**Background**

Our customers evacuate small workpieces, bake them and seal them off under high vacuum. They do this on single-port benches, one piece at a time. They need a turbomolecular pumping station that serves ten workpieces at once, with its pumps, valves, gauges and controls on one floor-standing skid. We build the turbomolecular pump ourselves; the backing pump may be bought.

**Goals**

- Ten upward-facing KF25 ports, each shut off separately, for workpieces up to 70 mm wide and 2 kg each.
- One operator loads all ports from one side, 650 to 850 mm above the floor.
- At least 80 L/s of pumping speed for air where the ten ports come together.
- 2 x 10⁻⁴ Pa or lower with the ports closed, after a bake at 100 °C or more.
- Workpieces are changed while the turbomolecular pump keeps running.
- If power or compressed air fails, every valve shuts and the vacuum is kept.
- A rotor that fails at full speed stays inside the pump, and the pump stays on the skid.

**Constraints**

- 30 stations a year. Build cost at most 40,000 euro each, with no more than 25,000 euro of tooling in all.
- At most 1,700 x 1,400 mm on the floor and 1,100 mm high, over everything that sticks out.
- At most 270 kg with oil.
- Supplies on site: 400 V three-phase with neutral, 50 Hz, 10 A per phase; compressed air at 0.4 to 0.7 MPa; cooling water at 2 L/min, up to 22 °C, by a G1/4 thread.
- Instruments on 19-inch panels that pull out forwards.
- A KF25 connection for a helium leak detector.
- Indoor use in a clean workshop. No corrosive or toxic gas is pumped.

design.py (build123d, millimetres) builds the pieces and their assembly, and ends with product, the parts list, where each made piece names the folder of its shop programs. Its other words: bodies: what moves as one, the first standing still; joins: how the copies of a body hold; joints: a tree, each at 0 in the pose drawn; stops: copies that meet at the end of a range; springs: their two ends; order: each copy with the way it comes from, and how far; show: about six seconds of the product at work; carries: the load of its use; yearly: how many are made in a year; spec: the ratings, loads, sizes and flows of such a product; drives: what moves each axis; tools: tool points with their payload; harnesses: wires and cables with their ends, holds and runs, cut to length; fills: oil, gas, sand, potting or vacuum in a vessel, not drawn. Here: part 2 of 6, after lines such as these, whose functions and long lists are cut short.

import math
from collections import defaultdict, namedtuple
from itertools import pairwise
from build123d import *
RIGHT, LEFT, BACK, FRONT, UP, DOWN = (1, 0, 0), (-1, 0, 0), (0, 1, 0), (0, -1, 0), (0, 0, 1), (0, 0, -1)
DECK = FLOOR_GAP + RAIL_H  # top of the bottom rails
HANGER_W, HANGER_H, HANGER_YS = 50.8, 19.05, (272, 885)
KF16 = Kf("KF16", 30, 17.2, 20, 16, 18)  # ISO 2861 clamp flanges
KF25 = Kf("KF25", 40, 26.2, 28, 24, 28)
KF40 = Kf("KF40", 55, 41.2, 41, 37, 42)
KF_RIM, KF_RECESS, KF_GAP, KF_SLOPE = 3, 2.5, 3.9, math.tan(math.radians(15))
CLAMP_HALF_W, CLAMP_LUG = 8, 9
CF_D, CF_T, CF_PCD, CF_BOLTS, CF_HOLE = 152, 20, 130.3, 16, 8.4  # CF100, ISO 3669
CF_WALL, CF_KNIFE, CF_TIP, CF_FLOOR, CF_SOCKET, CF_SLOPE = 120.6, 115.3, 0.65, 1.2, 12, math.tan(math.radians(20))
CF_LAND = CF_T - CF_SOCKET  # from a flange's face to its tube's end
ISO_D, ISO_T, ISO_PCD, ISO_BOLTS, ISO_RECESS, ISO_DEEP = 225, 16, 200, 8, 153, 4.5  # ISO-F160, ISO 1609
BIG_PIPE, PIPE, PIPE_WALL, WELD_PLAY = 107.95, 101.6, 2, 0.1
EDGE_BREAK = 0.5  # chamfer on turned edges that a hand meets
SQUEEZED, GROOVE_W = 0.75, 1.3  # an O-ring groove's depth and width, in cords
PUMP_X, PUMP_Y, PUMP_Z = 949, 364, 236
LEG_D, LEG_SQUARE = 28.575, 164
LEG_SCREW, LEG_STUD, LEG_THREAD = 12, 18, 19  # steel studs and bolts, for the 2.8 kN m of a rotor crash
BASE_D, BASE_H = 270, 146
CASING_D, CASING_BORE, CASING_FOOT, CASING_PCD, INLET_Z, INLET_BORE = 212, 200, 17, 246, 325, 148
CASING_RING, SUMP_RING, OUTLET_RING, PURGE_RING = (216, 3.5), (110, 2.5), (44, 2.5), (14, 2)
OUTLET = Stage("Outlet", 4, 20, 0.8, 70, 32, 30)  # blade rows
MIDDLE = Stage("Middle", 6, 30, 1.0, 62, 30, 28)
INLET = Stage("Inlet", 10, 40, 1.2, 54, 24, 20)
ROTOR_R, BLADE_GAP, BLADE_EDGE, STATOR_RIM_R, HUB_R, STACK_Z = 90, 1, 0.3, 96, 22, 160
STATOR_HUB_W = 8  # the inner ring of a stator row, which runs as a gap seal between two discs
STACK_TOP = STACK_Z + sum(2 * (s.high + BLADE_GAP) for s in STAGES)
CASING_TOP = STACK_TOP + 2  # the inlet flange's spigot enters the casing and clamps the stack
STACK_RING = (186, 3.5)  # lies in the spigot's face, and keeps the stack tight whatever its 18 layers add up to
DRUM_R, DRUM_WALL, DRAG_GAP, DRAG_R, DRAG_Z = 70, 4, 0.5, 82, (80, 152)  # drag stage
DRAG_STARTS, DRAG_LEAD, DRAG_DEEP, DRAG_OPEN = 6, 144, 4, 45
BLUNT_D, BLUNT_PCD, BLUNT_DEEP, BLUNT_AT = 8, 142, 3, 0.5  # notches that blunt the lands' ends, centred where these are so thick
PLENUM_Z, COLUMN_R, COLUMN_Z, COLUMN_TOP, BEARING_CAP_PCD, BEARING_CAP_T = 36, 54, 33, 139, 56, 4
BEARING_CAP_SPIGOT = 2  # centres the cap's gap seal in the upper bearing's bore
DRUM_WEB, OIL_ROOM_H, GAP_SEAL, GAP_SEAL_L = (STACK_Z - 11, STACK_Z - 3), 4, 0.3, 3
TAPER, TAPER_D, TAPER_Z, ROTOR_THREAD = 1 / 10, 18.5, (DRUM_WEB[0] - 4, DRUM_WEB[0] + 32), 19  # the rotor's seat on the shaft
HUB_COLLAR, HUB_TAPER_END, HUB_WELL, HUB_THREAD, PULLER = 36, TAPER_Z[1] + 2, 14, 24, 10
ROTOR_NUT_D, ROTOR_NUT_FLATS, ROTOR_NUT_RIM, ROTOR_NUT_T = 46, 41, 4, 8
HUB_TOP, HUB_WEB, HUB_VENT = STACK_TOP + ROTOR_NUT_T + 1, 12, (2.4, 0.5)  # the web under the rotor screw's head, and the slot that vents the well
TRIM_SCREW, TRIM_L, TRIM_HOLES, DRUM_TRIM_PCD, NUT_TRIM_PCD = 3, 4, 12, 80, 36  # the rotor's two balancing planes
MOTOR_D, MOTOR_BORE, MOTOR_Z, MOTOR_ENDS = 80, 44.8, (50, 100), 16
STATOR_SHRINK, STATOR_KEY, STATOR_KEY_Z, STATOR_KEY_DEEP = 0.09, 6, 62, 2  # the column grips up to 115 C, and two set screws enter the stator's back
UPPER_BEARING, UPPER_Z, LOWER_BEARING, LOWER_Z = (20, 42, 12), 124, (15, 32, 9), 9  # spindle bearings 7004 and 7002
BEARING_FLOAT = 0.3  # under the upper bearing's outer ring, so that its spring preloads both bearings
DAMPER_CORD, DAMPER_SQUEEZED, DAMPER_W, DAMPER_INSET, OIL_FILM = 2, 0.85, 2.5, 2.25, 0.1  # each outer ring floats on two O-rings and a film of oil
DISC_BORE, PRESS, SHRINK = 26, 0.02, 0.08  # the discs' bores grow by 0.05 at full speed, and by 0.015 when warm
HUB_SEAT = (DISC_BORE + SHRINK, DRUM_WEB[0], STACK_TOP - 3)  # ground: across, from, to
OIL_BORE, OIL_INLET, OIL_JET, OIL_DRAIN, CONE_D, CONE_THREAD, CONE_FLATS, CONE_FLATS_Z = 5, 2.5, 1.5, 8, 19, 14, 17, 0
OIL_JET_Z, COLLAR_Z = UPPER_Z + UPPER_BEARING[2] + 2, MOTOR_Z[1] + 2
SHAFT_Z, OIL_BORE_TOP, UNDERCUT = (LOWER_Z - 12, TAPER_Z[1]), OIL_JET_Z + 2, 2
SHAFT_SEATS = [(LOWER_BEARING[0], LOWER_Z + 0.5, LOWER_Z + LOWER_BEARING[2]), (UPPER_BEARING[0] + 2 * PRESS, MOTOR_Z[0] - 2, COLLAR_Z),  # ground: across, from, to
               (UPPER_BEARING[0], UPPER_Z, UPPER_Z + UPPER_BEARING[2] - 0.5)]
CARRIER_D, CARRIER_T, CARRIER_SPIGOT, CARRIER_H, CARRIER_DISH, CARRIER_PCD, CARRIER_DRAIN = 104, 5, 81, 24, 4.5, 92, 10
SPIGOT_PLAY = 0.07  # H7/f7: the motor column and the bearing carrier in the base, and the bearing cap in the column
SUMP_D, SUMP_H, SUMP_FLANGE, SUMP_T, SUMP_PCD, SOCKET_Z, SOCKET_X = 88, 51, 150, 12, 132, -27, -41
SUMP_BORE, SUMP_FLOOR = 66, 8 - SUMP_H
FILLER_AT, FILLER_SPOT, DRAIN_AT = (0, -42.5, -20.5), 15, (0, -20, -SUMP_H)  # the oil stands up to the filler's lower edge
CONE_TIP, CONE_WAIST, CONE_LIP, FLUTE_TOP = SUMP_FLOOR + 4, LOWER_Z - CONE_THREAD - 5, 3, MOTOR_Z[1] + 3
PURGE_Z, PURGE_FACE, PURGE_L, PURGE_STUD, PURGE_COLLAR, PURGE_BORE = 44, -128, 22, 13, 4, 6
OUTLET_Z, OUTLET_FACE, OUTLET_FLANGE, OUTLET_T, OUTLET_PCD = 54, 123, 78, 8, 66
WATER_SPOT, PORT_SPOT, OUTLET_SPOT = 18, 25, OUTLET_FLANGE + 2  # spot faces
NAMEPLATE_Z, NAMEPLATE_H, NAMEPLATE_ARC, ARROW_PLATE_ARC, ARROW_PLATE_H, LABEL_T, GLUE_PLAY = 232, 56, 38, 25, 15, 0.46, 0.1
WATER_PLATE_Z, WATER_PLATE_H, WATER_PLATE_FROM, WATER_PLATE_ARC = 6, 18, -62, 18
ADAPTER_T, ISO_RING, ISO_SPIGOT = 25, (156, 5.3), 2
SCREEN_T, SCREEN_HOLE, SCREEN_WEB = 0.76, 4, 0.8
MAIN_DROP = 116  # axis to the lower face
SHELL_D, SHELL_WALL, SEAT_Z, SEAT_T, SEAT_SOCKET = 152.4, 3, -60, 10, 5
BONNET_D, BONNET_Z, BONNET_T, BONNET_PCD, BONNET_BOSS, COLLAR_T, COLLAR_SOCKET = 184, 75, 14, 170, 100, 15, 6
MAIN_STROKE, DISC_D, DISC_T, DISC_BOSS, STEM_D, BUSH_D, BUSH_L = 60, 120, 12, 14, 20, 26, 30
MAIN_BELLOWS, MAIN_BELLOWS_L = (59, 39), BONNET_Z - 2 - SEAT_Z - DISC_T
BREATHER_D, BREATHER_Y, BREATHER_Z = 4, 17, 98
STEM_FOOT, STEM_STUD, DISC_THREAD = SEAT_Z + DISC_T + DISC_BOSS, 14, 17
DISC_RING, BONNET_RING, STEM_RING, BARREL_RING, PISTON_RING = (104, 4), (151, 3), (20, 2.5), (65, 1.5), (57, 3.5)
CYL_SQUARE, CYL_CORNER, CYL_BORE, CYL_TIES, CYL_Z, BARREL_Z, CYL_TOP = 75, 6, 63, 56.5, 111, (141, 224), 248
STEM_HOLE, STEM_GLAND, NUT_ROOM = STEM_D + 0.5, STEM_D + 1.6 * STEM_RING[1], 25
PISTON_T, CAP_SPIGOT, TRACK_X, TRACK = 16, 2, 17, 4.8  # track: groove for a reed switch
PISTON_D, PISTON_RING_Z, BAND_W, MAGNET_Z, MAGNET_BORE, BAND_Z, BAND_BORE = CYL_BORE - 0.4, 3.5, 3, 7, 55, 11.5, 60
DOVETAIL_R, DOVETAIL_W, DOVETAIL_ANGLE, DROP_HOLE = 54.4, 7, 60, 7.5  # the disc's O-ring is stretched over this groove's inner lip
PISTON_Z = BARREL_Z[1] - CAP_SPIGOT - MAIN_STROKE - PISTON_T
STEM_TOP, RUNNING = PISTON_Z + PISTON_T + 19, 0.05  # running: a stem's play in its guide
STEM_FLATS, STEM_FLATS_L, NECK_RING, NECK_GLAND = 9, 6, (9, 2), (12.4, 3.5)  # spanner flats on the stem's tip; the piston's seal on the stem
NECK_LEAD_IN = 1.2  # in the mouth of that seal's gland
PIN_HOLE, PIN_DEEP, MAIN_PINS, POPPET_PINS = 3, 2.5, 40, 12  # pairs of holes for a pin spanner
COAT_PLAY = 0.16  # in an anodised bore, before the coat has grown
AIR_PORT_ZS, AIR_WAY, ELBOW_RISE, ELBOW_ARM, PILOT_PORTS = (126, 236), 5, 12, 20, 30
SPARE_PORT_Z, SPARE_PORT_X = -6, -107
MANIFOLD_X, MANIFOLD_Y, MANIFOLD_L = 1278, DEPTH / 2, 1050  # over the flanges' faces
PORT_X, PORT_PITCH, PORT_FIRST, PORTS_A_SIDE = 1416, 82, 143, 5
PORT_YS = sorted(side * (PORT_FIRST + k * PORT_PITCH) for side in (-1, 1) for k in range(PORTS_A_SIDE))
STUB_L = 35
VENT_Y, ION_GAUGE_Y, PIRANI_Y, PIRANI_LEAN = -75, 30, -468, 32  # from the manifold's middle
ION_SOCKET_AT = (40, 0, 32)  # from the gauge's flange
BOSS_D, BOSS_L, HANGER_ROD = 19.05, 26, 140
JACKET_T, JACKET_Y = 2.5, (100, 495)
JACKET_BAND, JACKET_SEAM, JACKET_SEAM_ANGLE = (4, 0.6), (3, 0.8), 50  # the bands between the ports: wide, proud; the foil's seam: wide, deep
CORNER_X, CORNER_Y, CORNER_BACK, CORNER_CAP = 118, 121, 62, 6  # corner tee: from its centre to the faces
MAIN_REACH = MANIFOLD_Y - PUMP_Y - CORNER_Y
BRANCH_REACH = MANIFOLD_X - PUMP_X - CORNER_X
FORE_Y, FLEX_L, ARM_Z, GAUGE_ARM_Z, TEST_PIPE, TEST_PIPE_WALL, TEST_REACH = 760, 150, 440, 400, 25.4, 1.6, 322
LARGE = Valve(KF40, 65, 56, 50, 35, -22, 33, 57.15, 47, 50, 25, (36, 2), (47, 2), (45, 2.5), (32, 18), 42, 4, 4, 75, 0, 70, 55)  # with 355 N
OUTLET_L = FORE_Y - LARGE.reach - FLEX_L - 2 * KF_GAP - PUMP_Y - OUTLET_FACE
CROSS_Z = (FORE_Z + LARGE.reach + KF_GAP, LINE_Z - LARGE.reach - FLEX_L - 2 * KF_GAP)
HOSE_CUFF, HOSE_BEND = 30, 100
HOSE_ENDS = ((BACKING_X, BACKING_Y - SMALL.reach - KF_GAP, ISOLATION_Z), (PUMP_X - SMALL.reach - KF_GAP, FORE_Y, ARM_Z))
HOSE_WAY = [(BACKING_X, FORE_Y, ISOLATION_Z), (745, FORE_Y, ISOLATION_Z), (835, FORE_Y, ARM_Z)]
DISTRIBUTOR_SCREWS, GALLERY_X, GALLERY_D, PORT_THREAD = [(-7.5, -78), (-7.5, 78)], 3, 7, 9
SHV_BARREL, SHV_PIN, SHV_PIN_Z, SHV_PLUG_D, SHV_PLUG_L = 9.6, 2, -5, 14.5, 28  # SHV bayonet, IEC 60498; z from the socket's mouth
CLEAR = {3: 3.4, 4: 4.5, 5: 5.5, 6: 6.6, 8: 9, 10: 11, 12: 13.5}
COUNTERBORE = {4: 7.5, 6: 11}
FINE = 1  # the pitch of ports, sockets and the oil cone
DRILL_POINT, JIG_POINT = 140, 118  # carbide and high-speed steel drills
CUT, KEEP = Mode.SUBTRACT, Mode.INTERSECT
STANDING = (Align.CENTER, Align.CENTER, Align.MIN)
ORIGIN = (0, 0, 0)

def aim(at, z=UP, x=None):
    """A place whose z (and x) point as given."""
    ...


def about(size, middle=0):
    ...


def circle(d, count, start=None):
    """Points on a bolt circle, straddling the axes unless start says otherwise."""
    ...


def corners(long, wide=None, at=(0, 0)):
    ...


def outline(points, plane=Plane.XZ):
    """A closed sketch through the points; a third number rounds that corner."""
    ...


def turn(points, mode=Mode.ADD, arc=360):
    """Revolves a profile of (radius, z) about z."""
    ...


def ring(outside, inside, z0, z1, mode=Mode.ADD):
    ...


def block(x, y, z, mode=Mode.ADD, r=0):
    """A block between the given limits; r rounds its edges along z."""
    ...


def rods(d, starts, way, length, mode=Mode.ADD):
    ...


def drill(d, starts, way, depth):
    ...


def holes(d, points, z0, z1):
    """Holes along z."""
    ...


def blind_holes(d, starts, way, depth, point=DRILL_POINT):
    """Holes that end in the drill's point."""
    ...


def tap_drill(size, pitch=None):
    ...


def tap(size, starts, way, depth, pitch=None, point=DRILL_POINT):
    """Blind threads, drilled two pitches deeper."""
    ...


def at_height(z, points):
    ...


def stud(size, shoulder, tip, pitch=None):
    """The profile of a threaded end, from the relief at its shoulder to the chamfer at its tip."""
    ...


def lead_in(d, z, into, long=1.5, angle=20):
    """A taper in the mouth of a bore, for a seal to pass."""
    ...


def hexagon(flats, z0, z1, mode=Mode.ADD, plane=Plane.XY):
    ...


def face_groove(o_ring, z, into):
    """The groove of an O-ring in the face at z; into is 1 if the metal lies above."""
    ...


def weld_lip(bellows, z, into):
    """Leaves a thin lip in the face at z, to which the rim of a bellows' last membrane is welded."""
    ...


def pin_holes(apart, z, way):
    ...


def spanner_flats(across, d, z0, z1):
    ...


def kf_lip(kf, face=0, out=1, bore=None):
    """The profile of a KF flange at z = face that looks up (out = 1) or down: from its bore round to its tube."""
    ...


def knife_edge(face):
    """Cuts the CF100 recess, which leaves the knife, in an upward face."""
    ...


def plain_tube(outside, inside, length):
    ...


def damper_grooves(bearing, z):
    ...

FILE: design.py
def make_motor_column():
    """Holds the motor and the upper bearing; oil runs back past the motor in two flutes"""
    seat, motor, roof, rim = UPPER_BEARING[1] / 2 + OIL_FILM, (MOTOR_D - STATOR_SHRINK) / 2, UPPER_Z - 4, COLUMN_R - SPIGOT_PLAY / 2
    with BuildPart() as column:
        turn([(motor + 0.5, COLUMN_Z), (rim - 0.6, COLUMN_Z), (rim, COLUMN_Z + 0.6), (rim, COLUMN_TOP - 1), (rim - 1, COLUMN_TOP), (seat + 0.3, COLUMN_TOP),
              (seat, COLUMN_TOP - 0.6), (seat, UPPER_Z - BEARING_FLOAT), (seat - 2, UPPER_Z - BEARING_FLOAT), (seat - 2, roof), (MOTOR_D / 2 - 2, roof),
              (MOTOR_D / 2 - 2, MOTOR_Z[1]), (motor, MOTOR_Z[1]), (motor, MOTOR_Z[0]), (motor + 0.5, MOTOR_Z[0] - 2)])
        damper_grooves(UPPER_BEARING, UPPER_Z)
        blind_holes(OIL_DRAIN, at_height(COLUMN_Z, circle(MOTOR_D, 2, 0)), UP, FLUTE_TOP - COLUMN_Z, JIG_POINT)
        drill(STATOR_KEY, [(0, -COLUMN_R, STATOR_KEY_Z)], BACK, 2 * COLUMN_R)
        tap(5, at_height(COLUMN_Z, circle(CARRIER_PCD, 4)), UP, 14)
        holes(4, circle(BEARING_CAP_PCD, 4), COLUMN_TOP - 10, COLUMN_TOP)
        holes(tap_drill(4), circle(BEARING_CAP_PCD, 4), roof, COLUMN_TOP)  # drilled through, so that they trap no air
    return column.part


def make_turbo_casing():
    """Its bore centres the stator stack, and is finished after welding."""
    with BuildPart() as casing:
        ring(CASING_D, CASING_BORE, BASE_H, CASING_TOP)
        lead_in(CASING_BORE, BASE_H, 1, 2.5)
    return casing.part


def make_casing_foot():
    top, bore, rim = BASE_H + CASING_FOOT, (CASING_D + WELD_PLAY) / 2, BASE_D / 2
    with BuildPart() as foot:
        turn([(bore, BASE_H), (rim - 1, BASE_H), (rim, BASE_H + 1), (rim, top - 1), (rim - 1, top), (bore, top)])
        with Locations(*at_height(top, circle(CASING_PCD, 8))):
            CounterBoreHole(CLEAR[6] / 2, COUNTERBORE[6] / 2, 6, CASING_FOOT)
    return foot.part


def make_inlet_flange():
    """ISO-F160 with tapped holes."""
    neck, spigot, rim = INLET_Z - ISO_T - 3, (CASING_BORE - WELD_PLAY) / 2, ISO_D / 2
    with BuildPart() as flange:
        turn([(spigot, STACK_TOP), (spigot, CASING_TOP), (CASING_D / 2, CASING_TOP), (CASING_D / 2, neck - 4), (rim, neck), (rim, INLET_Z - 1), (rim - 1, INLET_Z),
              (ISO_RECESS / 2, INLET_Z), (ISO_RECESS / 2, INLET_Z - ISO_DEEP), (INLET_BORE / 2, INLET_Z - ISO_DEEP), (INLET_BORE / 2, INLET_Z - 10),
              (ROTOR_R + BLADE_GAP, STACK_TOP)])
        face_groove(STACK_RING, STACK_TOP, 1)
        tap(10, at_height(INLET_Z, circle(ISO_PCD, ISO_BOLTS)), DOWN, 14)
    return flange.part


def make_turbo_leg():
    length = PUMP_Z - DECK
    with BuildPart() as leg:
        turn([(0, 0), (LEG_D / 2 - 1, 0), (LEG_D / 2, 1), (LEG_D / 2, length - 0.5), (LEG_D / 2 - 0.5, length), *stud(LEG_SCREW, length, length + LEG_STUD),
              (0, length + LEG_STUD)])
        tap(LEG_SCREW, [ORIGIN], UP, LEG_THREAD)
    return leg.part


def make_bearing_carrier():
    """Its dished top leads the oil that comes down the column into the lower bearing."""
    seat, spigot, mouth = LOWER_BEARING[1] / 2 + OIL_FILM, (CARRIER_SPIGOT - SPIGOT_PLAY) / 2, CARRIER_H - CARRIER_DISH
    with BuildPart() as carrier:
        turn([(13, 0), (CARRIER_D / 2, 0), (CARRIER_D / 2, CARRIER_T), (spigot, CARRIER_T), (spigot, CARRIER_H - 1), (spigot - 0.5, CARRIER_H), (spigot - 1, CARRIER_H),
              (seat + 0.5, mouth), (seat, mouth - 1), (seat, LOWER_Z), (13, LOWER_Z)])
        damper_grooves(LOWER_BEARING, LOWER_Z)
        holes(CLEAR[5], circle(CARRIER_PCD, 4), 0, CARRIER_T)
        holes(CARRIER_DRAIN, circle(56, 2, 90), 0, CARRIER_H)  # overflows, a quarter turn from the flutes; one is the way of the motor's leads
    return carrier.part


def make_bearing_cap():
    """Holds the preload spring down. Its cone turns the oil from the jets down into the bearing, and its close bore keeps mist from the rotor."""
    bore, rim, boss, roof = TAPER_D / 2 + GAP_SEAL, BEARING_CAP_PCD / 2 + 6, UPPER_BEARING[1] / 2, OIL_ROOM_H - BEARING_CAP_SPIGOT
    track, spigot, top = sum(UPPER_BEARING[:2]) / 4, boss + OIL_FILM - SPIGOT_PLAY / 2, roof + GAP_SEAL_L
    with BuildPart() as cap:
        turn([(track, -BEARING_CAP_SPIGOT), (spigot, -BEARING_CAP_SPIGOT), (spigot, 0), (rim, 0), (rim, BEARING_CAP_T), (boss, BEARING_CAP_T), (boss, top), (bore, top),
              (bore, roof), (track - 3, roof)])
        holes(CLEAR[4], circle(BEARING_CAP_PCD, 4), 0, BEARING_CAP_T)
    return cap.part


def make_oil_sump():
    """The motor's socket sits in its left side, the oil's sight glass in its right, the filler in its front and the drain in its floor."""
    with BuildPart() as sump:
        turn([(0, -SUMP_H), (SUMP_D / 2, -SUMP_H, 5), (SUMP_D / 2, -SUMP_T, 1.5), (SUMP_FLANGE / 2 - 1, -SUMP_T), (SUMP_FLANGE / 2, 1 - SUMP_T), (SUMP_FLANGE / 2, 0),
              (CARRIER_D / 2 - 1, 0), (CARRIER_D / 2 - 1, -6), (SUMP_BORE / 2, -6), (SUMP_BORE / 2, SUMP_FLOOR), (0, SUMP_FLOOR)])
        face_groove(SUMP_RING, 0, -1)
        holes(CLEAR[6], circle(SUMP_PCD, 6, 0), -SUMP_T, 0)
        holes(COUNTERBORE[6], circle(SUMP_PCD, 6, 0), -SUMP_T, 6 - SUMP_T)
        for x, outward, inward in ((SOCKET_X, LEFT, RIGHT), (-SOCKET_X, RIGHT, LEFT)):
            drill(PORT_SPOT, [(x, 0, SOCKET_Z)], outward, 5)
            drill(16, [(x, 0, SOCKET_Z)], inward, 12)
        drill(FILLER_SPOT, [FILLER_AT], FRONT, 5)
        drill(10, [FILLER_AT], BACK, 12)
        drill(10, [DRAIN_AT], UP, SUMP_H + SUMP_FLOOR)
    return sump.part


def make_sight_glass():
    with BuildPart() as glass:
        turn([(0, -8), (8, -8), (8, 0), (11, 0), (11, 1.5), (0, 1.5)])
        hexagon(19, 1.5, 7)
        holes(12, [(0, 0)], 5, 7)
    return glass.part


def taper_r(z):
    return (TAPER_D - TAPER * (z - TAPER_Z[0])) / 2


def make_turbo_shaft():
    """All the oil rises in its bore to two jets above the upper bearing, and runs down through both bearings. The step over the jets throws off what creeps up."""
    (low, foot, shoulder), (motor, rotor, _), (up, _, seat) = [(d / 2, *span) for d, *span in SHAFT_SEATS]
    with BuildPart() as shaft:
        turn([(0, SHAFT_Z[0]), *stud(12, foot, SHAFT_Z[0], FINE)[::-1], (low - 0.3, foot), (low, foot + 0.6), (low, shoulder), (9.5, shoulder), (9.5, rotor - 2),
              (motor, rotor), (motor, COLLAR_Z), (12.5, COLLAR_Z), (12.5, UPPER_Z), (up, UPPER_Z), (up, seat), (up - 0.2, seat + 1), (up - 0.2, OIL_BORE_TOP),
              (TAPER_D / 2, OIL_BORE_TOP), *[(taper_r(z), z) for z in TAPER_Z], (0, SHAFT_Z[1])])
        for r, z in ((low, shoulder - UNDERCUT), (motor, COLLAR_Z - UNDERCUT), (up, UPPER_Z)):  # for the grinding wheel's corner
            ring(2 * r + 1, 2 * r - 0.6, z, z + UNDERCUT, CUT)
        holes(OIL_BORE, [(0, 0)], SHAFT_Z[0], OIL_BORE_TOP)
        drill(OIL_JET, [(-up, 0, OIL_JET_Z)], RIGHT, 2 * up)
        tap(8, [(0, 0, SHAFT_Z[1])], DOWN, ROTOR_THREAD)
    return shaft.part


def make_oil_cone():
    """Nut of the lower bearing. Oil that enters its tip is flung into the wider bore, and so rises in the shaft."""
    with BuildPart() as cone:
        turn([(OIL_INLET / 2, CONE_TIP), (3.5, CONE_TIP), (CONE_D / 2, CONE_WAIST), (CONE_D / 2, LOWER_Z), (OIL_INLET / 2, LOWER_Z)])
        tap(12, [(0, 0, LOWER_Z)], DOWN, CONE_THREAD, FINE)
        blind_holes(OIL_BORE, [(0, 0, LOWER_Z)], DOWN, LOWER_Z - CONE_TIP - CONE_LIP)
        spanner_flats(CONE_FLATS, CONE_D, CONE_TIP, CONE_FLATS_Z)
    return cone.part


def make_rotor_hub():
    """Carries the drum and the discs as one rotor. A long screw draws it on the shaft's taper, and by its stretch keeps it tight as the seat widens
    with speed and heat. A puller in the thread of its web lifts it off"""
    (d, collar, end), foot, web = HUB_SEAT, TAPER_Z[0], HUB_TOP - HUB_WEB
    with BuildPart() as hub:
        turn([*[(taper_r(z) - PRESS / 2, z) for z in (HUB_TAPER_END, foot)], (HUB_COLLAR / 2, foot), (HUB_COLLAR / 2, collar), (d / 2, collar), (d / 2, end - 1.5),
              (d / 2 - 0.5, end), *stud(HUB_THREAD, end, HUB_TOP, FINE), (PULLER / 2, HUB_TOP), (PULLER / 2, web), (HUB_WELL / 2, web), (HUB_WELL / 2, HUB_TAPER_END)])
        ring(d + 1, d - 0.6, collar, collar + UNDERCUT, CUT)  # for the grinding wheel's corner
        block(about(HUB_THREAD), about(HUB_VENT[0]), (HUB_TOP - HUB_VENT[1], HUB_TOP), CUT)
    return hub.part


def make_rotor_nut():
    """Clamps the discs, and is the upper balancing plane; its holes are vented to the relief under its rim"""
    land, rim, spots = NUT_TRIM_PCD / 2 - 2, ROTOR_NUT_D / 2, circle(NUT_TRIM_PCD, TRIM_HOLES)
    with BuildPart() as nut:
        turn([(HUB_THREAD / 2, 0), (land, 0), (land, 0.5), (rim, 0.5), (rim, ROTOR_NUT_T), (HUB_THREAD / 2, ROTOR_NUT_T)])
        spanner_flats(ROTOR_NUT_FLATS, ROTOR_NUT_D, ROTOR_NUT_RIM, ROTOR_NUT_T)
        holes(TRIM_SCREW, spots, ROTOR_NUT_T - TRIM_L - 1, ROTOR_NUT_T)
        holes(tap_drill(TRIM_SCREW), spots, 0, ROTOR_NUT_T)
    return nut.part


def make_drag_drum():
    """The tapped holes under its web are the lower balancing plane."""
    inside, skirt = DRUM_R - DRUM_WALL, DRAG_Z[0] + 2
    with BuildPart() as drum:
        turn([(DISC_BORE / 2, DRUM_WEB[0]), (inside, DRUM_WEB[0], 4), (inside, skirt), (DRUM_R, skirt), (DRUM_R, DRUM_WEB[1], 1), (HUB_R + 3, DRUM_WEB[1]),
              (HUB_R, STACK_Z), (DISC_BORE / 2, STACK_Z)])
        tap(TRIM_SCREW, at_height(DRUM_WEB[0], circle(DRUM_TRIM_PCD, TRIM_HOLES)), UP, TRIM_L + 1, point=JIG_POINT)
    return drum.part


def blunt_angles():
    """Of the first notch in the drag stator's lower and upper end, each on the flank that runs out there."""
    flanks = ((0.5 * DRAG_OPEN, BLUNT_AT), (1.5 * DRAG_OPEN, DRAG_Z[1] - DRAG_Z[0] - BLUNT_AT))
    return [(start - 360 * (z + 1) / DRAG_LEAD) % (360 / DRAG_STARTS) for start, z in flanks]


def make_drag_stator():
    """Sleeve with six left-handed grooves, down which the drum drags the gas. The lands between them end blunt."""
    length, bore = DRAG_Z[1] - DRAG_Z[0], DRUM_R + DRAG_GAP
    with BuildSketch(Plane.XY.offset(-1)) as groove:
        Circle(bore + DRAG_DEEP + 1)
        Circle(bore - 1, mode=CUT)
        Polygon((0, 0), *circle(4 * DRAG_R, round(360 / DRAG_OPEN))[:2], align=None, mode=KEEP)
    channel = Solid.extrude_linear_with_rotation(groove.sketch.face(), ORIGIN, (0, 0, length + 2), -360 * (length + 2) / DRAG_LEAD)
    with BuildPart() as stator:
        turn([(bore, 0), (DRAG_R - 0.5, 0), (DRAG_R + 2 * PRESS, 1.5), (DRAG_R + 2 * PRESS, length), (bore, length)])
        with PolarLocations(0, DRAG_STARTS):
            add(channel, mode=CUT)
        ring(2 * DRAG_R - 2, 2 * (bore + DRAG_DEEP), 0, length)  # the grooves' floor
        for z, angle in zip((0, length - BLUNT_DEEP), blunt_angles()):
            holes(BLUNT_D, circle(BLUNT_PCD, DRAG_STARTS, angle), z, z + BLUNT_DEEP)
    return stator.part


def blade_widths(stage):
    """Seen from above: from a blade's middle to its edge, and to where its upper face begins to fall."""
    slope = math.tan(math.radians(stage.angle))
    lean, half = stage.high / 2 / slope, stage.thick / math.sin(math.radians(stage.angle)) / 2
    return lean + half - BLADE_EDGE / slope, lean - half


def blade_row(stage, z, hand, tip, count, arc=360):
    """Flat blades from the stage's root outward; hand 1 leads with the upper edge when it turns anticlockwise."""
    top, (edge, crest) = stage.high / 2, blade_widths(stage)
    upper = [(edge, top - BLADE_EDGE), (edge, top), (crest, top)]
    section = outline([(hand * side * y, z + top + side * high) for side in (1, -1) for y, high in upper], Plane.YZ.offset(stage.root - 1))
    blade = extrude(section, tip - stage.root + 1, dir=RIGHT, mode=Mode.PRIVATE)
    with Locations(*[Rot(Z=arc * (k + 0.5) / count) for k in range(count)]):
        add(blade)


def rotor_disc(stage):
    """One row with its hub, which is as long as the stage."""
    row, length = stage.high + BLADE_GAP, 2 * (stage.high + BLADE_GAP)
    with BuildPart() as disc:
        turn([(DISC_BORE / 2, 0), (HUB_R, 0), (HUB_R, row, 3), (stage.root, row), (stage.root, row + stage.high), (HUB_R, row + stage.high), (HUB_R, length),
              (DISC_BORE / 2, length)])
        blade_row(stage, row, 1, ROTOR_R + 1, stage.blades)
        Cylinder(ROTOR_R, length, align=STANDING, mode=KEEP)
    return disc.part


def stator_half(stage):
    with BuildPart() as half:
        for inner, outer in ((stage.root - STATOR_HUB_W, stage.root), (ROTOR_R + BLADE_GAP, STATOR_RIM_R)):
            turn([(inner, 0), (outer, 0), (outer, stage.high), (inner, stage.high)], arc=180)
        blade_row(stage, 0, -1, ROTOR_R + 2, stage.vanes // 2, arc=180)
    return half.part


def spacer_ring(stage):
    """Its skirt holds two stator halves together, and its ledge clamps their rim."""
    rim, length = CASING_BORE / 2 - 0.05, 2 * (stage.high + BLADE_GAP)
    with BuildPart() as spacer:
        turn([(STATOR_RIM_R + 0.1, 0.2), (rim, 0.2), (rim, length - 0.5), (rim - 0.5, length), (ROTOR_R + BLADE_GAP, length), (ROTOR_R + BLADE_GAP, stage.high),
              (STATOR_RIM_R + 0.1, stage.high)])
    return spacer.part


def make_outlet_rotor_disc():
    return rotor_disc(OUTLET)


def make_middle_rotor_disc():
    return rotor_disc(MIDDLE)


def make_inlet_rotor_disc():
    return rotor_disc(INLET)


def make_outlet_stator_half():
    return stator_half(OUTLET)


def make_middle_stator_half():
    return stator_half(MIDDLE)


def make_inlet_stator_half():
    return stator_half(INLET)


def make_outlet_spacer():
    return spacer_ring(OUTLET)


def make_middle_spacer():
    return spacer_ring(MIDDLE)


def make_inlet_spacer():
    return spacer_ring(INLET)


def make_inlet_screen():
    """Guard against falling screws and fragments, spot-welded under the centring ring."""
    pitch = SCREEN_HOLE + SCREEN_WEB
    rows = math.ceil(1.2 * INLET_BORE / pitch)
    cells = [at for at in HexLocations(pitch / 2, rows, rows).local_locations if at.position.length < (INLET_BORE - pitch) / 2]
    with BuildSketch() as cell:
        RegularPolygon(SCREEN_HOLE / 2, 6, major_radius=False)
    with BuildPart() as screen:
        extrude(Face(Wire.make_circle(ISO_RECESS / 2 - 0.2), [at * cell.wire() for at in cells]), SCREEN_T, clean=False)
    return screen.part


def make_outlet_stub():
    """KF40 outlet; z = 0 bears on the base."""
    with BuildPart() as stub:
        turn([*kf_lip(KF40, OUTLET_L), (KF40.tube / 2, OUTLET_T), (OUTLET_FLANGE / 2, OUTLET_T), (OUTLET_FLANGE / 2, 0), (KF40.bore / 2, 0)])
        face_groove(OUTLET_RING, 0, 1)
        holes(CLEAR[5], circle(OUTLET_PCD, 4), 0, OUTLET_T)
    return stub.part


def make_purge_stub():
    """KF16 port on an M12 thread."""
    with BuildPart() as stub:
        turn([*kf_lip(KF16, PURGE_L, bore=PURGE_BORE), (KF16.tube / 2, PURGE_COLLAR), (12, PURGE_COLLAR), (12, 0), *stud(12, 0, -PURGE_STUD),
              (PURGE_BORE / 2, -PURGE_STUD)])
        face_groove(PURGE_RING, 0, 1)
    return stub.part


def curved_plate(d, arc, high):
    with BuildPart() as plate:
        turn([(d / 2, 0), (d / 2 + LABEL_T, 0), (d / 2 + LABEL_T, high), (d / 2, high)], arc=arc)
    return plate.part


def make_rating_plate():
    return curved_plate(CASING_D + GLUE_PLAY, NAMEPLATE_ARC, NAMEPLATE_H)


def make_rotation_plate():
    return curved_plate(BASE_D + GLUE_PLAY, ARROW_PLATE_ARC, ARROW_PLATE_H)


def make_water_plate():
    return curved_plate(BASE_D + GLUE_PLAY, WATER_PLATE_ARC, WATER_PLATE_H)


def make_turbo_motor_stator():
    with BuildPart() as stator:
        ring(MOTOR_D, MOTOR_BORE, *MOTOR_Z)
        ring(MOTOR_D - 8, MOTOR_BORE + 4, MOTOR_Z[0] - MOTOR_ENDS, MOTOR_Z[1] + MOTOR_ENDS)
        ends = stator.edges().filter_by(GeomType.CIRCLE).group_by(Axis.Z)
        fillet(ends[0] + ends[-1], 5)
        for way in (FRONT, BACK):
            drill(STATOR_KEY + 0.2, [(0, way[1] * (MOTOR_D / 2 - STATOR_KEY_DEEP), STATOR_KEY_Z)], way, STATOR_KEY_DEEP)
    return stator.part


def make_turbo_motor_rotor():
    with BuildPart() as rotor:
        ring(MOTOR_BORE - 0.8, UPPER_BEARING[0], MOTOR_Z[0] - 2, MOTOR_Z[1] + 2)
    return rotor.part


def make_bearing_ring(bearing, outer):
    bore, outside, wide = bearing
    race = bore + 0.32 * (outside - bore)
    return plain_tube(outside, race + 0.6, wide) if outer else plain_tube(race, bore, wide)


def make_preload_spring():
    return plain_tube(UPPER_BEARING[1] - 0.6, 34, 1)


def make_motor_feedthrough():
    with BuildPart() as socket:
        turn([(0, -10), (8, -10), (8, 0), (12, 0), (12, 5), (8.5, 5), (8.5, 18), (0, 18)])
    return socket.part


def make_iso_centring_ring():
    lip, half = ISO_RECESS / 2 - 0.15, KF_GAP / 2
    with BuildPart() as centring:
        ring(2 * lip, INLET_BORE, *about(KF_GAP + 2 * ISO_SPIGOT))
        ring(ISO_RECESS + 3, INLET_BORE, -half, half)
    return centring.part


def make_iso_outer_ring():
    """Its two lips ride on the O-ring, which spreads into the vee between them."""
    lip, half = ISO_RING[0] / 2 + ISO_RING[1] - 1, KF_GAP / 2
    with BuildPart() as outer:
        turn([(lip, -half), (lip + 8, -half), (lip + 8, half), (lip, half), (lip + 5, 0)])
    return outer.part


def make_inlet_adapter():
    """ISO-F160 below, CF100 with tapped holes above."""
    bore, rim = PIPE / 2 - PIPE_WALL, ISO_D / 2
    with BuildPart() as adapter:
        turn([(ISO_RECESS / 2, 0), (rim - 1, 0), (rim, 1), (rim, ADAPTER_T - 1.5), (rim - 1.5, ADAPTER_T), (bore, ADAPTER_T), (bore, ISO_DEEP + 6),
              (bore + 6, ISO_DEEP), (ISO_RECESS / 2, ISO_DEEP)])
        knife_edge(ADAPTER_T)
        holes(CLEAR[10], circle(ISO_PCD, ISO_BOLTS), 0, ADAPTER_T)
        tap(8, at_height(ADAPTER_T, circle(CF_PCD, CF_BOLTS)), DOWN, 14)
    return adapter.part


# ---------------------------------------------------------------- Pieces: flanges, manifold and lines
def cf_flange(pipe, hole):
    """CF100 weld flange with its face at z = 0, looking up."""
    with BuildPart() as flange:
        turn([(pipe / 2 - PIPE_WALL, 0), (CF_D / 2 - 1, 0), (CF_D / 2, -1), (CF_D / 2, 1 - CF_T), (CF_D / 2 - 1, -CF_T),
              ((pipe + WELD_PLAY) / 2, -CF_T), ((pipe + WELD_PLAY) / 2, -CF_LAND), (pipe / 2 - PIPE_WALL, -CF_LAND)])
        knife_edge(0)
        holes(hole, circle(CF_PCD, CF_BOLTS), -CF_T, 0)
    return flange.part


def make_tapped_flange():
    return cf_flange(BIG_PIPE, 8)


def make_corner_flange():
    return cf_flange(BIG_PIPE, CF_HOLE)


def make_branch_flange():
    return cf_flange(PIPE, CF_HOLE)


def make_tapped_branch_flange():
    return cf_flange(PIPE, 8)


def make_blank_flange():
    with BuildPart() as flange:
        turn([(0, 0), (CF_D / 2 - 1, 0), (CF_D / 2, -1), (CF_D / 2, 1 - CF_T), (CF_D / 2 - 1, -CF_T), (0, -CF_T)])
        knife_edge(0)
        holes(CF_HOLE, circle(CF_PCD, CF_BOLTS), -CF_T, 0)
    return flange.part


def make_copper_gasket():
    """As the knives leave it."""
    run_out = CF_KNIFE / 2 + (1 - CF_TIP) / CF_SLOPE
    side = [(50.9, 1), (CF_KNIFE / 2 - 0.15, 1), (CF_KNIFE / 2, CF_TIP), (run_out, 1), ((CF_WALL - 0.15) / 2, 1)]
    with BuildPart() as gasket:
        turn(side + [(r, -z) for r, z in reversed(side)])
    return gasket.part


def branch_tube(d, reach, parent_bore):
    """Tube along z from its parent's axis (y) to a CF flange's face at reach, coped to the parent's bore."""
    with BuildPart() as tube:
        ring(d, d - 2 * PIPE_WALL, 0, reach - CF_LAND)
        drill(parent_bore, [(0, -d, 0)], BACK, 2 * d)
    return tube.part


def lean_way():
    return -math.sin(math.radians(PIRANI_LEAN)), 0, -math.cos(math.radians(PIRANI_LEAN))


def make_manifold_tube():
    length = MANIFOLD_L - 2 * CF_LAND
    with BuildPart() as tube:
        rods(BIG_PIPE, [(0, -length / 2, 0)], BACK, length)
        drill(BIG_PIPE - 2 * PIPE_WALL, [(0, -length / 2, 0)], BACK, length)
        drill(PIPE + WELD_PLAY, [ORIGIN], LEFT, BIG_PIPE)
        drill(KF25.tube + WELD_PLAY, [(0, y, 0) for y in PORT_YS], RIGHT, BIG_PIPE)
        drill(KF25.tube + WELD_PLAY, [(0, ION_GAUGE_Y, 0)], UP, BIG_PIPE)
        drill(KF25.tube + WELD_PLAY, [(0, VENT_Y, 0)], DOWN, BIG_PIPE)
        drill(KF16.tube + WELD_PLAY, [(0, PIRANI_Y, 0)], lean_way(), BIG_PIPE)
    return tube.part


def make_manifold_branch():
    return branch_tube(PIPE, BRANCH_REACH, BIG_PIPE - 2 * PIPE_WALL)


def weld_stub(kf):
    with BuildPart() as stub:
        turn([*kf_lip(kf), (kf.tube / 2, -STUB_L), (kf.bore / 2, -STUB_L)])
    return stub.part


def make_kf25_stub():
    return weld_stub(KF25)


def make_kf16_stub():
    return weld_stub(KF16)


def make_hanger_boss():
    return plain_tube(BOSS_D, 10, BOSS_L)  # tapped M10


def make_heater_jacket(side):
    """Heating tape under foil on the front (-1) or rear half of the manifold."""
    start = [(0, side * JACKET_Y[0], 0)]
    with BuildPart() as jacket:
        rods(BIG_PIPE + 2 * JACKET_T, start, (0, side, 0), JACKET_Y[1] - JACKET_Y[0])
        with Locations(Rot(Y=JACKET_SEAM_ANGLE) * Pos(0, 0, BIG_PIPE / 2 + JACKET_T - JACKET_SEAM[1])):
            Box(JACKET_SEAM[0], 2 * JACKET_Y[1], JACKET_T, align=STANDING, mode=CUT)
        bands = [(0, y - (side * PORT_PITCH + JACKET_BAND[0]) / 2, 0) for y in PORT_YS if side * y > PORT_FIRST]
        rods(BIG_PIPE + 2 * (JACKET_T + JACKET_BAND[1]), bands, BACK, JACKET_BAND[0])
        drill(BIG_PIPE, start, (0, side, 0), JACKET_Y[1])
        drill(KF25.tube + 6, [(0, y, 0) for y in PORT_YS], RIGHT, BIG_PIPE)
        drill(BOSS_D + 6, [(0, y - MANIFOLD_Y, 0) for y in HANGER_YS], UP, BIG_PIPE)
        drill(KF16.tube + 6, [(0, PIRANI_Y, 0)], lean_way(), BIG_PIPE)
    return jacket.part


def make_corner_tube():
    start, length = [(0, CF_LAND - CORNER_Y, 0)], CORNER_Y - CF_LAND + CORNER_BACK
    with BuildPart() as tube:
        rods(BIG_PIPE, start, BACK, length)
        drill(BIG_PIPE - 2 * PIPE_WALL, start, BACK, length)
        drill(PIPE + WELD_PLAY, [ORIGIN], RIGHT, BIG_PIPE)
    return tube.part


def make_corner_branch():
    return branch_tube(PIPE, CORNER_X, BIG_PIPE - 2 * PIPE_WALL)


def make_corner_cap():
    """Closes the corner tube at z = 0, and carries the KF40 roughing port."""
    face, spigot = FORE_Y - LARGE.reach - KF_GAP - MANIFOLD_Y - CORNER_BACK, (BIG_PIPE - WELD_PLAY) / 2 - PIPE_WALL
    with BuildPart() as cap:
        turn([*kf_lip(KF40, face), (KF40.tube / 2, CORNER_CAP), (KF40.outside / 2, CORNER_CAP), (BIG_PIPE / 2 - 2, CORNER_CAP - 2), (BIG_PIPE / 2, 2),
              (BIG_PIPE / 2, 0), (spigot, 0), (spigot, -2), (KF40.bore / 2, -2)])
    return cap.part


def make_foreline_cross():
    """Upright KF40 spool with holes for three arms; z = 0 is the axis of the hose and the leak-test pipe."""
    with BuildPart() as cross:
        turn(kf_lip(KF40, CROSS_Z[1] - ARM_Z) + kf_lip(KF40, CROSS_Z[0] - ARM_Z, -1)[::-1])
        drill(KF25.tube + WELD_PLAY, [ORIGIN], LEFT, KF40.tube)
        drill(TEST_PIPE + WELD_PLAY, [ORIGIN], RIGHT, KF40.tube)
        drill(KF16.tube + WELD_PLAY, [(0, 0, GAUGE_ARM_Z - ARM_Z)], BACK, KF40.tube)
    return cross.part


def make_valve_foot():
    """Tapped boss for the leg under the foreline valve: along z from the body's axis (y), and coped to the body"""
    with BuildPart() as foot:
        ring(LEG_D, LEG_SCREW, 0, OUTLET_Z)
        drill(LARGE.body, [(0, -LEG_D, 0)], BACK, 2 * LEG_D)
    return foot.part


def make_leak_test_pipe():
    with BuildPart() as pipe:
        ring(TEST_PIPE, TEST_PIPE - 2 * TEST_PIPE_WALL, 13, TEST_REACH - 12)
    return pipe.part


def make_leak_test_flange():
    bore = TEST_PIPE - 2 * TEST_PIPE_WALL
    with BuildPart() as flange:
        turn([*kf_lip(KF25, bore=bore), (KF25.tube / 2, -20), ((TEST_PIPE + WELD_PLAY) / 2, -20), ((TEST_PIPE + WELD_PLAY) / 2, -12), (bore / 2, -12)])
    return flange.part


def make_flexible_coupling():
    """KF40 bellows hose."""
    folds, pitch = 14, 7.5
    first = (FLEX_L + folds * pitch) / 2
    waves = [(r, first - (k + part) * pitch) for k in range(folds) for r, part in ((KF40.tube / 2, 0.1), (25, 0.3), (25, 0.7), (KF40.tube / 2, 0.9))]
    inside = [(KF40.bore / 2, 15), *[(r - 0.4, z) for r, z in reversed(waves)], (KF40.bore / 2, FLEX_L - 15)]
    with BuildPart() as coupling:
        turn(kf_lip(KF40, FLEX_L) + waves + kf_lip(KF40, 0, -1)[::-1] + inside)
    return coupling.part


def make_backing_hose():
    """KF25 metal hose, from the isolation valve's flange at the origin."""
    start, end = (Vector(p) for p in HOSE_ENDS)
    with BuildPart() as cuff:
        turn([*kf_lip(KF25), (KF25.tube / 2, -14), (15.5, -16), (15.5, -HOSE_CUFF - 2), (11, -HOSE_CUFF - 2), (KF25.bore / 2, -16)])
    with BuildPart() as hose:
        with BuildLine() as way:
            FilletPolyline((0, -HOSE_CUFF, 0), *[Vector(p) - start for p in HOSE_WAY], end - start - Vector(HOSE_CUFF, 0, 0), radius=HOSE_BEND)
        for d, mode in ((KF25.tube - 1, Mode.ADD), (KF25.tube - 2, CUT)):
            with BuildSketch(Plane((0, -HOSE_CUFF, 0), z_dir=FRONT)):
                Circle(d / 2)
            sweep(path=way.line, mode=mode)
        with Locations(aim(ORIGIN, BACK), aim(end - start, RIGHT)):
            add(cuff.part)
    return hose.part


def make_kf_ring(kf):
    with BuildPart() as centring:
        ring(kf.recess - 0.2, kf.recess - 2.2, *about(KF_GAP + 4))
        ring(kf.ring, kf.recess - 2.2, *about(KF_GAP))
    return centring.part


def make_kf_blank(kf):
    with BuildPart() as blank:
        lip = kf_lip(kf, bore=0)
        turn([*lip, (0, lip[-1][1])])
    return blank.part


def clamp_screw_x(kf):
    return kf.outside / 2 + 12


def make_clamp_jaw(kf, side):
    """Half of a hinged KF clamp, on the +y side (under the wing screw) or the -y side (tapped)."""
    rim = kf.outside / 2
    flank = [(r, KF_GAP / 2 + KF_RIM + (rim - r) * KF_SLOPE) for r in (rim + 2.2, kf.tube / 2 + 1.5)]
    half = [*flank, (flank[1][0], CLAMP_HALF_W), (rim + 3, CLAMP_HALF_W), (rim + 6, CLAMP_HALF_W - 3)]
    with BuildPart() as jaw:
        turn(half + [(r, -z) for r, z in reversed(half)])
        block((rim + 3, clamp_screw_x(kf) + 6), about(2 * CLAMP_LUG), about(11), r=2)
        block((-rim - 12, -rim - 3), about(22), about(11), r=4)
        rods(4, [(-rim - 8, side * 6, -6.5)], UP, 13)  # hinge rivet
        drill(CLEAR[5] if side > 0 else 5, [(clamp_screw_x(kf), -CLAMP_LUG, 0)], BACK, 2 * CLAMP_LUG)
        split(bisect_by=Plane(ORIGIN, z_dir=(0, side, 0)))
        block((-rim - 4, 2 * kf.outside), about(2), about(20), CUT)
    return jaw.part


def make_wing_screw():
    with BuildPart() as screw:
        turn([(0, -20), (2.5, -20), (2.5, 0), (5, 0), (4, 8), (0, 8)])
        extrude(outline([(-3, 1), (3, 1), (11, 8), (11, 13), (7, 14), (2, 7), (-2, 7), (-7, 14), (-11, 13), (-11, 8)]), 1.2, both=True)
    return screw.part


def make_dust_cap():
    rim = KF25.outside / 2
    with BuildPart() as cap:
        turn([(0, 0), (rim, 0), (rim, -KF_RIM), (rim - 0.5, -KF_RIM - 0.2), (rim + 0.2, -6), (rim + 1, -6), (rim + 1, 0.4), (rim + 0.4, 1), (0, 1)])
    return cap.part


def make_vent_filter():
    with BuildPart() as vent:
        turn([*kf_lip(KF25, 0, -1, 16), (KF25.tube / 2, 14), (11, 14), (10, 44), (0, 44), (0, 41), (8, 41)])
    return vent.part


def make_pirani_tube():
    with BuildPart() as tube:
        turn([*kf_lip(KF16, 0, -1, 12), (KF16.tube / 2, 22), (14, 26), (14, 72), (0, 72), (0, 60), (6, 60)])
    return tube.part


def make_pirani_head():
    with BuildPart() as head:
        block(about(34), about(34), (72, 108), r=5)
        chamfer(head.edges().group_by(Axis.Z)[-1], 2)
    return head.part


def shv_jack(mouth, long):
    """Barrel and bayonet pins of an SHV socket, whose mouth lies at that place."""
    with Locations(mouth):
        rods(SHV_BARREL, [ORIGIN], DOWN, long)
        rods(SHV_PIN, [(0, -SHV_BARREL / 2 - 0.8, SHV_PIN_Z)], BACK, SHV_BARREL + 1.6)

def make_ion_gauge():
    """Cold-cathode head in its magnet; the high-voltage socket looks along +x."""
    with BuildPart() as gauge:
        turn([*kf_lip(KF25, 0, -1), (KF25.tube / 2, 12), (28, 12), (30, 14), (30, 44), (27, 47), (0, 47), (0, 40), (KF25.bore / 2, 40)])
        shv_jack(aim(ION_SOCKET_AT, RIGHT), 12)
    return gauge.part


# ---------------------------------------------------------------- Pieces: main valve
def make_main_valve_neck():
    return plain_tube(PIPE, PIPE - 2 * PIPE_WALL, MAIN_DROP - CF_LAND + SEAT_Z - SEAT_T + SEAT_SOCKET)


def make_main_valve_seat():
    under, socket = SEAT_Z - SEAT_T, (PIPE + WELD_PLAY) / 2
    with BuildPart() as seat:
        turn([(PIPE / 2 - PIPE_WALL, SEAT_Z), (SHELL_D / 2, SEAT_Z), (SHELL_D / 2, under + 1), (SHELL_D / 2 - 1, under), (socket, under), (socket, under + SEAT_SOCKET),
              (PIPE / 2 - PIPE_WALL, under + SEAT_SOCKET)])
    return seat.part


def make_main_valve_shell():
    with BuildPart() as shell:
        ring(SHELL_D, SHELL_D - 2 * SHELL_WALL, SEAT_Z, BONNET_Z - COLLAR_T + COLLAR_SOCKET)
        drill(BIG_PIPE + WELD_PLAY, [ORIGIN], BACK, SHELL_D)
        drill(KF16.tube + WELD_PLAY, [(0, 0, SPARE_PORT_Z)], LEFT, SHELL_D)
    return shell.part


def make_main_valve_branch():
    return branch_tube(BIG_PIPE, MAIN_REACH, SHELL_D - 2 * SHELL_WALL)


def make_main_valve_collar():
    under = BONNET_Z - COLLAR_T
    with BuildPart() as collar:
        ring(BONNET_D, SHELL_D - 2 * SHELL_WALL, under, BONNET_Z)
        chamfer(collar.edges().filter_by(GeomType.CIRCLE).sort_by(SortBy.RADIUS)[-2:], EDGE_BREAK)
        holes(SHELL_D + WELD_PLAY, [(0, 0)], under, under + COLLAR_SOCKET)
        face_groove(BONNET_RING, BONNET_Z, -1)
        holes(6, circle(BONNET_PCD, 8), under, BONNET_Z)
    return collar.part


def make_main_bonnet():
    top, spigot, rim, boss = BONNET_Z + BONNET_T, SHELL_D / 2 - SHELL_WALL - 0.2, BONNET_D / 2, BONNET_BOSS / 2
    with BuildPart() as bonnet:
        turn([(STEM_D / 2 + 1, BONNET_Z - 2), (spigot - 0.5, BONNET_Z - 2), (spigot, BONNET_Z - 1.5), (spigot, BONNET_Z), (rim - EDGE_BREAK, BONNET_Z),
              (rim, BONNET_Z + EDGE_BREAK), (rim, top - 1), (rim - 1, top), (boss, top, 2), (boss, CYL_Z - EDGE_BREAK), (boss - EDGE_BREAK, CYL_Z),
              (BUSH_D / 2, CYL_Z), (BUSH_D / 2, CYL_Z - BUSH_L), (STEM_D / 2 + 1, CYL_Z - BUSH_L)])
        lead_in(BUSH_D, CYL_Z, -1, 1)
        weld_lip(MAIN_BELLOWS, BONNET_Z - 2, 1)
        holes(CLEAR[6], circle(BONNET_PCD, 8), BONNET_Z, top)
        tap(6, at_height(CYL_Z, corners(CYL_TIES)), DOWN, 15)
        blind_holes(BREATHER_D - 1, [(0, BREATHER_Y, BONNET_Z - 2)], UP, BREATHER_Z + 5 - BONNET_Z)  # the bellows breathes here
        blind_holes(BREATHER_D, [(0, boss, BREATHER_Z)], FRONT, boss - BREATHER_Y, JIG_POINT)
    return bonnet.part


def make_main_disc():
    """A dovetail groove keeps its O-ring; the cutter's drop hole vents the groove."""
    top, deep = SEAT_Z + DISC_T, SQUEEZED * DISC_RING[1]
    mouth = DOVETAIL_W - 2 * deep / math.tan(math.radians(DOVETAIL_ANGLE))
    with BuildPart() as disc:
        turn([(0, SEAT_Z), (DISC_D / 2 - 0.5, SEAT_Z), (DISC_D / 2, SEAT_Z + 0.5), (DISC_D / 2, top - 4), (DISC_D / 2 - 15, top), (17, top, 1.5), (17, STEM_FOOT),
              (0, STEM_FOOT)])
        tap(12, [(0, 0, STEM_FOOT)], DOWN, DISC_THREAD)
        turn([(r, SEAT_Z) for r in about(mouth, DOVETAIL_R)] + [(r, SEAT_Z + deep) for r in about(-DOVETAIL_W, DOVETAIL_R)], CUT)
        holes(DROP_HOLE, [(0, -DOVETAIL_R)], SEAT_Z, SEAT_Z + deep)
        weld_lip(MAIN_BELLOWS, top, -1)
        pin_holes(MAIN_PINS, SEAT_Z, UP)
    return disc.part


def make_main_bellows():
    """The room that its edge-welded membranes take; the outer two are welded to the bonnet and to the disc."""
    return plain_tube(*MAIN_BELLOWS, MAIN_BELLOWS_L)


def make_main_stem():
    r = (STEM_D - RUNNING) / 2
    with BuildPart() as stem:
        turn([(0, STEM_FOOT - STEM_STUD), *stud(12, STEM_FOOT, STEM_FOOT - STEM_STUD)[::-1], (r - 0.5, STEM_FOOT), (r, STEM_FOOT + 1.5), (r, PISTON_Z - 2),
              (r - 1, PISTON_Z), *stud(12, PISTON_Z, STEM_TOP), (0, STEM_TOP)])
        spanner_flats(STEM_FLATS, STEM_D, STEM_TOP - STEM_FLATS_L, STEM_TOP)
    return stem.part


def make_guide_bush():
    """Its bore is larger by the press fit, which closes it to size."""
    rim, bore = BUSH_D / 2 + PRESS, STEM_D / 2 + PRESS
    with BuildPart() as bush:
        turn([(bore, 0), (rim - 0.6, 0), (rim, 1.5), (rim, BUSH_L), (bore, BUSH_L)])
    return bush.part


def make_main_piston():
    """Its three grooves take the seal, the reed switches' magnet and the guide band. A ring on the stem's neck seals its thread."""
    with BuildPart() as piston:
        ring(PISTON_D, 12, 0, PISTON_T)
        ring(CYL_BORE, MAGNET_BORE, MAGNET_Z, MAGNET_Z + BAND_W, CUT)
        ring(CYL_BORE, PISTON_RING[0], *about(GROOVE_W * PISTON_RING[1], PISTON_RING_Z), CUT)
        ring(CYL_BORE, BAND_BORE, BAND_Z, BAND_Z + BAND_W, CUT)
        holes(NECK_GLAND[0], [(0, 0)], 0, NECK_GLAND[1])
        lead_in(NECK_GLAND[0], 0, 1, NECK_LEAD_IN)
        pin_holes(MAIN_PINS, PISTON_T, DOWN)
    return piston.part


def split_ring(outside, inside, z):
    with BuildPart() as band:
        turn([(inside / 2, z + 0.05), (outside / 2, z + 0.05), (outside / 2, z + BAND_W - 0.05), (inside / 2, z + BAND_W - 0.05)], arc=357)
    return band.part


def make_piston_magnet():
    return split_ring(PISTON_D - 0.6, MAGNET_BORE, MAGNET_Z)


def make_guide_band():
    return split_ring(CYL_BORE - RUNNING, BAND_BORE, BAND_Z)


def cylinder_block(z0, z1):
    block(about(CYL_SQUARE), about(CYL_SQUARE), (z0, z1), r=CYL_CORNER)
    holes(CLEAR[6], corners(CYL_TIES), z0, z1)


def make_cylinder_barrel():
    with BuildPart() as barrel:
        cylinder_block(*BARREL_Z)
        holes(CYL_BORE, [(0, 0)], *BARREL_Z)
        lead_in(CYL_BORE, BARREL_Z[0], 1, 1)
        lead_in(CYL_BORE, BARREL_Z[1], -1, 1)
        with Locations(*[(x, y, BARREL_Z[0]) for x, y in corners(2 * TRACK_X, CYL_SQUARE - TRACK)]):
            Box(TRACK, TRACK, BARREL_Z[1] - BARREL_Z[0], align=STANDING, mode=CUT)
    return barrel.part


def air_port(z, face):
    """M10 x 1 port in a cylinder cap's front, and its way to the face that closes the bore."""
    tap(10, [(0, -CYL_SQUARE / 2, z)], BACK, PORT_THREAD, FINE)
    blind_holes(AIR_WAY + 1, [(0, -CYL_SQUARE / 2, z)], BACK, 18)
    blind_holes(AIR_WAY, [(0, -23, face)], UP if z > face else DOWN, abs(z - face))


def make_cylinder_foot():
    with BuildPart() as foot:
        cylinder_block(CYL_Z, BARREL_Z[0])
        rods(CYL_BORE - COAT_PLAY, [(0, 0, BARREL_Z[0])], UP, CAP_SPIGOT)
        face_groove(BARREL_RING, BARREL_Z[0], -1)
        holes(STEM_HOLE, [(0, 0)], CYL_Z, BARREL_Z[0] + CAP_SPIGOT)
        holes(STEM_GLAND, [(0, 0)], CYL_Z, CYL_Z + GROOVE_W * STEM_RING[1])
        air_port(AIR_PORT_ZS[0], BARREL_Z[0] + CAP_SPIGOT)
    return foot.part


def make_cylinder_head():
    with BuildPart() as head:
        cylinder_block(BARREL_Z[1], CYL_TOP)
        rods(CYL_BORE - COAT_PLAY, [(0, 0, BARREL_Z[1])], DOWN, CAP_SPIGOT)
        face_groove(BARREL_RING, BARREL_Z[1], 1)
        holes(NUT_ROOM, [(0, 0)], BARREL_Z[1] - CAP_SPIGOT, STEM_TOP + MAIN_STROKE + 2)  # room for the piston's nut
        holes(COUNTERBORE[6], corners(CYL_TIES), CYL_TOP - 9, CYL_TOP)
        air_port(AIR_PORT_ZS[1], BARREL_Z[1] - CAP_SPIGOT)
    return head.part


def make_reed_switch():
    with BuildPart() as switch:
        block(about(TRACK), about(TRACK), about(22))
    return switch.part


def make_main_pilot():
    """5/2 spool valve; its working ports lie in x = 0, the upper one at the origin."""
    with BuildPart() as pilot:
        block((-40, 0), about(22), (-48, 12), r=2)
        drill(10, [ORIGIN, (0, 0, -PILOT_PORTS)], LEFT, 9)
        drill(10, [(-40, 0, -PILOT_PORTS / 2)], RIGHT, 9)
        rods(11, [(-40, 0, 3), (-40, 0, -PILOT_PORTS - 3)], LEFT, 12)  # silencers
        drill(3.4, [(-30, -11, -5), (-14, -11, -PILOT_PORTS / 2), (-30, -11, 5 - PILOT_PORTS)], BACK, 22)
    return pilot.part
